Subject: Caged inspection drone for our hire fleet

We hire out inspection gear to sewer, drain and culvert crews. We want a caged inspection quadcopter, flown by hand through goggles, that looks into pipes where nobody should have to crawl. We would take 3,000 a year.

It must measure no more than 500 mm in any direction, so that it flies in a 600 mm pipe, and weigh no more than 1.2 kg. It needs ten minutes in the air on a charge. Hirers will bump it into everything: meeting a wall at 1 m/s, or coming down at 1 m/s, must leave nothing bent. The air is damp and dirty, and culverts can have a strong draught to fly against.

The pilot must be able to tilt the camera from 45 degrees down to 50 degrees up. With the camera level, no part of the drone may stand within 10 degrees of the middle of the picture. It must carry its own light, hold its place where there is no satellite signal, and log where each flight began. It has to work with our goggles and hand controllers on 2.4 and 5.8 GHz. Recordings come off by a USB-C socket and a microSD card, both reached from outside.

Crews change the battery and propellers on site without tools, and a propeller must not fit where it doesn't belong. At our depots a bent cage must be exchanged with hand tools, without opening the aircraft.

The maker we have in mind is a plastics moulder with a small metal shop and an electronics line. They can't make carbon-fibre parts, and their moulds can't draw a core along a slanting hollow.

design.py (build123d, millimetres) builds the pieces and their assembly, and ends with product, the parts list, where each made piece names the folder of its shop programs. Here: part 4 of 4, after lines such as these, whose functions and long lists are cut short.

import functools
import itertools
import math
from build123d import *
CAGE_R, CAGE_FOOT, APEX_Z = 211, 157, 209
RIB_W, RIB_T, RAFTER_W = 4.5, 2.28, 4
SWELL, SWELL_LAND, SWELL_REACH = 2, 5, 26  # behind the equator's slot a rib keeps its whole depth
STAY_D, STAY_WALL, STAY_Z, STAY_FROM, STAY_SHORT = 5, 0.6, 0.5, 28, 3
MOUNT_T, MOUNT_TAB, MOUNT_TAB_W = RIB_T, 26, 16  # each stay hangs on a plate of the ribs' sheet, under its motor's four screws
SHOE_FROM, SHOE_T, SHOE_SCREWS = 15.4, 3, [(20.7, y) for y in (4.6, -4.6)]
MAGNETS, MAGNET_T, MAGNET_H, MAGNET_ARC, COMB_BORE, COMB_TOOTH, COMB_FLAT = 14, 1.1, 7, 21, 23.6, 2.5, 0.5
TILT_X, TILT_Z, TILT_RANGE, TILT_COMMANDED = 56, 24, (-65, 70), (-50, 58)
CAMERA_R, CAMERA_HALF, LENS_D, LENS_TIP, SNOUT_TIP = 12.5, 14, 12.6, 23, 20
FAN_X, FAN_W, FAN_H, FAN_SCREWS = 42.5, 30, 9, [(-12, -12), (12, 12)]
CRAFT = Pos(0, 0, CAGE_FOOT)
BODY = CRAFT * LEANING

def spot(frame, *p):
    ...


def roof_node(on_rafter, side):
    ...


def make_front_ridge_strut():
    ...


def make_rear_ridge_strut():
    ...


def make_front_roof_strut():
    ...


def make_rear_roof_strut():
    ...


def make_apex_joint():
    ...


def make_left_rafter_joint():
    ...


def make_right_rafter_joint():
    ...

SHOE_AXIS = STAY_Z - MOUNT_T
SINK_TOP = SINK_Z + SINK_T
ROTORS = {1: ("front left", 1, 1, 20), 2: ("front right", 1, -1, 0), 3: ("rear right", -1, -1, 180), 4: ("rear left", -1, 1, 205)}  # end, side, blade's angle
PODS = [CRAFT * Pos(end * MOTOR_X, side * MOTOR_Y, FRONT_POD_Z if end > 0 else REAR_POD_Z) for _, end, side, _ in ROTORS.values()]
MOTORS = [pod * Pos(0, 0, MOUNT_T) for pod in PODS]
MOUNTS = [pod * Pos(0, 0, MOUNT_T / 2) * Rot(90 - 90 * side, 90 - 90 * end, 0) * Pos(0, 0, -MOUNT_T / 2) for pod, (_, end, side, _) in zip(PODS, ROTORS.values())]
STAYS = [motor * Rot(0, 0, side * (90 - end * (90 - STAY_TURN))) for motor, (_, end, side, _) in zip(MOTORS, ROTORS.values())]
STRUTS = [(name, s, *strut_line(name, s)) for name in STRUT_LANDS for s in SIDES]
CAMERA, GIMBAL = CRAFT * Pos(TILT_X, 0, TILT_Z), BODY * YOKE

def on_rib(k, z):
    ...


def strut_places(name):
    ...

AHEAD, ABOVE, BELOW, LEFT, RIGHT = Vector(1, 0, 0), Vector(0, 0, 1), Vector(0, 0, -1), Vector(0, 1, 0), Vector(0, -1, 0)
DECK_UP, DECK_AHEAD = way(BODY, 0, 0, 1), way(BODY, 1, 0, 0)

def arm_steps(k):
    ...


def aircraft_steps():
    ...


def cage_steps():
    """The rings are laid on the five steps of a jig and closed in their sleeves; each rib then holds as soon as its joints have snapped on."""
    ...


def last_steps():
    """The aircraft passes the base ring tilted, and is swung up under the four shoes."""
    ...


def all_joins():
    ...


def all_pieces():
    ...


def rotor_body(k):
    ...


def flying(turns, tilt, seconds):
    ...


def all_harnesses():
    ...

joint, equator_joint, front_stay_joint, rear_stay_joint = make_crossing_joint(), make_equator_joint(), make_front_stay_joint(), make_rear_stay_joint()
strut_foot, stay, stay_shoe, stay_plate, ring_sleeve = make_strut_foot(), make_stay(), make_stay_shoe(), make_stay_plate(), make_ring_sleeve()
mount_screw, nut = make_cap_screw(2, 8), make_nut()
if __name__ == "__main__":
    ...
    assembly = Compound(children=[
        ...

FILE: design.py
        *[on_rib(k, 0) * equator_joint for k in range(4, 10)],  # Equator joint
        CRAFT * Pos(roof_node(0, 1)) * make_apex_joint(),  # Apex joint-1
        CRAFT * Pos(roof_node(1, 1)) * make_left_rafter_joint(),  # Left rafter joint-1
        CRAFT * Pos(roof_node(1, -1)) * make_right_rafter_joint(),  # Right rafter joint-1
        *[place * make_front_ridge_strut() for place in strut_places("Front ridge strut")],  # Front ridge strut
        *[place * make_rear_ridge_strut() for place in strut_places("Rear ridge strut")],  # Rear ridge strut
        *[place * make_front_roof_strut() for place in strut_places("Front roof strut")],  # Front roof strut
        *[place * make_rear_roof_strut() for place in strut_places("Rear roof strut")],  # Rear roof strut
        *[CRAFT * plane.location * Pos(0, 0, reach) * strut_foot for _, _, plane, reach in STRUTS],  # Strut foot
        *[place * Pos(STAY_FROM, 0, SHOE_AXIS) * Rot(0, 90, 0) * stay for place in STAYS],  # Stay
        *[place * stay_shoe for place in STAYS],  # Stay shoe
        *[place * stay_plate for place in MOUNTS],  # Stay plate
        *[place * Pos(x, y, -MOUNT_T) * Rot(180, 0, 0) * mount_screw for place in STAYS for x, y in SHOE_SCREWS],  # Shoe screw
        *[place * Pos(x, y, SHOE_T) * nut for place in STAYS for x, y in SHOE_SCREWS],  # Shoe nut
    ])

    product = {
        "name": "Caged inspection quadcopter",
        "yearly": 3000,
        "pieces": all_pieces(),
        "bodies": {"airframe": ["Centre frame-1"], **{f"{name} propeller": rotor_body(k) for k, (name, *_) in ROTORS.items()},
                   "camera": ["Left camera shell-1", "Right camera shell-1", "Camera module-1", "Camera lens-1", "Tilt rotor-1", "Idler outer ring-1", "Tilt screw-1", "Tilt screw-2"],
                   "fan wheel": ["Fan wheel-1"]},
        "joins": all_joins(),
        "joints": [*[{"name": f"{name} rotor", "type": "hinge", "on": "airframe", "moves": f"{name} propeller", "at": PODS[k - 1].position, "axis": ABOVE} for k, (name, *_) in ROTORS.items()],
                   {"name": "camera tilt", "type": "hinge", "on": "airframe", "moves": "camera", "at": CAMERA.position, "axis": RIGHT, "range": TILT_RANGE},
                   {"name": "fan", "type": "hinge", "on": "airframe", "moves": "fan wheel", "at": spot(BODY, FAN_X, 0, SINK_TOP), "axis": DECK_UP}],
        "stops": [{"joint": "camera tilt", "at": end, "between": ["Right camera shell-1", "Camera yoke-1"]} for end in TILT_RANGE],
        "drives": [*[{"joint": f"{name} rotor", "by": [f"Stator stack-{k}", f"Magnet-{MAGNETS * k}"], "rated": 0.04, "peak": 0.12, "speed": 160000} for k, (name, *_) in ROTORS.items()],
                   {"joint": "camera tilt", "by": ["Tilt stator-1", "Tilt rotor-1"], "rated": 0.005, "peak": 0.012, "speed": 60},
                   {"joint": "fan", "by": ["Fan case-1", "Fan wheel-1"], "rated": 0.0004, "peak": 0.0008, "speed": 54000}],
        "tools": [{"on": "Camera module-1", "at": spot(CAMERA, LENS_TIP, 0, 0), "payload_kg": 0}],
        "balances": True,
        # Rails: VBAT, 22.2 V, 11 A in the hover and held under 60 A by the power board's shunt, from the pack's protection board by the battery plug, which is pulled to make the aircraft dead;
        # VLINK, the same behind a 2 A fuse, by the board link; from it 5 V, 2 A, on each large board, and on the main board 3.3 V, 2 A, for itself and AUX, 3.3 V, 2 A, for what is plugged into it.
        # Charge: the pack's gauge reports by the plug's two data pins and the link; the flight controller also reads volts and amps itself.
        # Rotors: three half bridges and a sensorless controller each on the power board, by the arm's phase wires; the link brings their throttle and stop signals.
        # Tilt motor and its Hall sensors: main board U7 and U3, by J7. Camera J6, forward and downward sensors J8 and J9, satellite board J2, fan J3, aerials J21 to J24.
        # Lights: 5 V from the power board's J11 to J14, and on from each light board to its bar; the beacon from the main board's J10, and the headlamp, 250 mA, from its J11.
        "harnesses": all_harnesses(),
        "order": [*[step for k in ROTORS for step in arm_steps(k)], *aircraft_steps(), *cage_steps(), *last_steps()],
        "show": [{"light": True, "seconds": 0.5}, flying(3, TILT_COMMANDED[1], 1.5), flying(8, TILT_COMMANDED[0], 2.5), flying(11, 0, 1.5)],
        "spec": {"grams": 950, "volts": 22.2, "watts": 235, "run_hours": 0.17,  # 795 g of aircraft and an estimated 155 g of cage
                 # a front and a rear rotor's full thrust, a wall met at 1 m/s, and a landing at 1 m/s on the four stay ribs
                 "loads": [*[{"on": f"Motor base-{k}", "newtons": 10.4, "way": ABOVE, "at": MOTORS[k - 1].position} for k in (1, 4)],
                           {"on": "Gable rib-1", "newtons": 110, "way": RIGHT, "at": spot(CRAFT, 0, CAGE_R + RIB_W + SWELL, 0)},
                           {"on": "Front stay joint-1", "newtons": 45, "way": ABOVE, "at": on_rib(0, 0).position}]},
    }
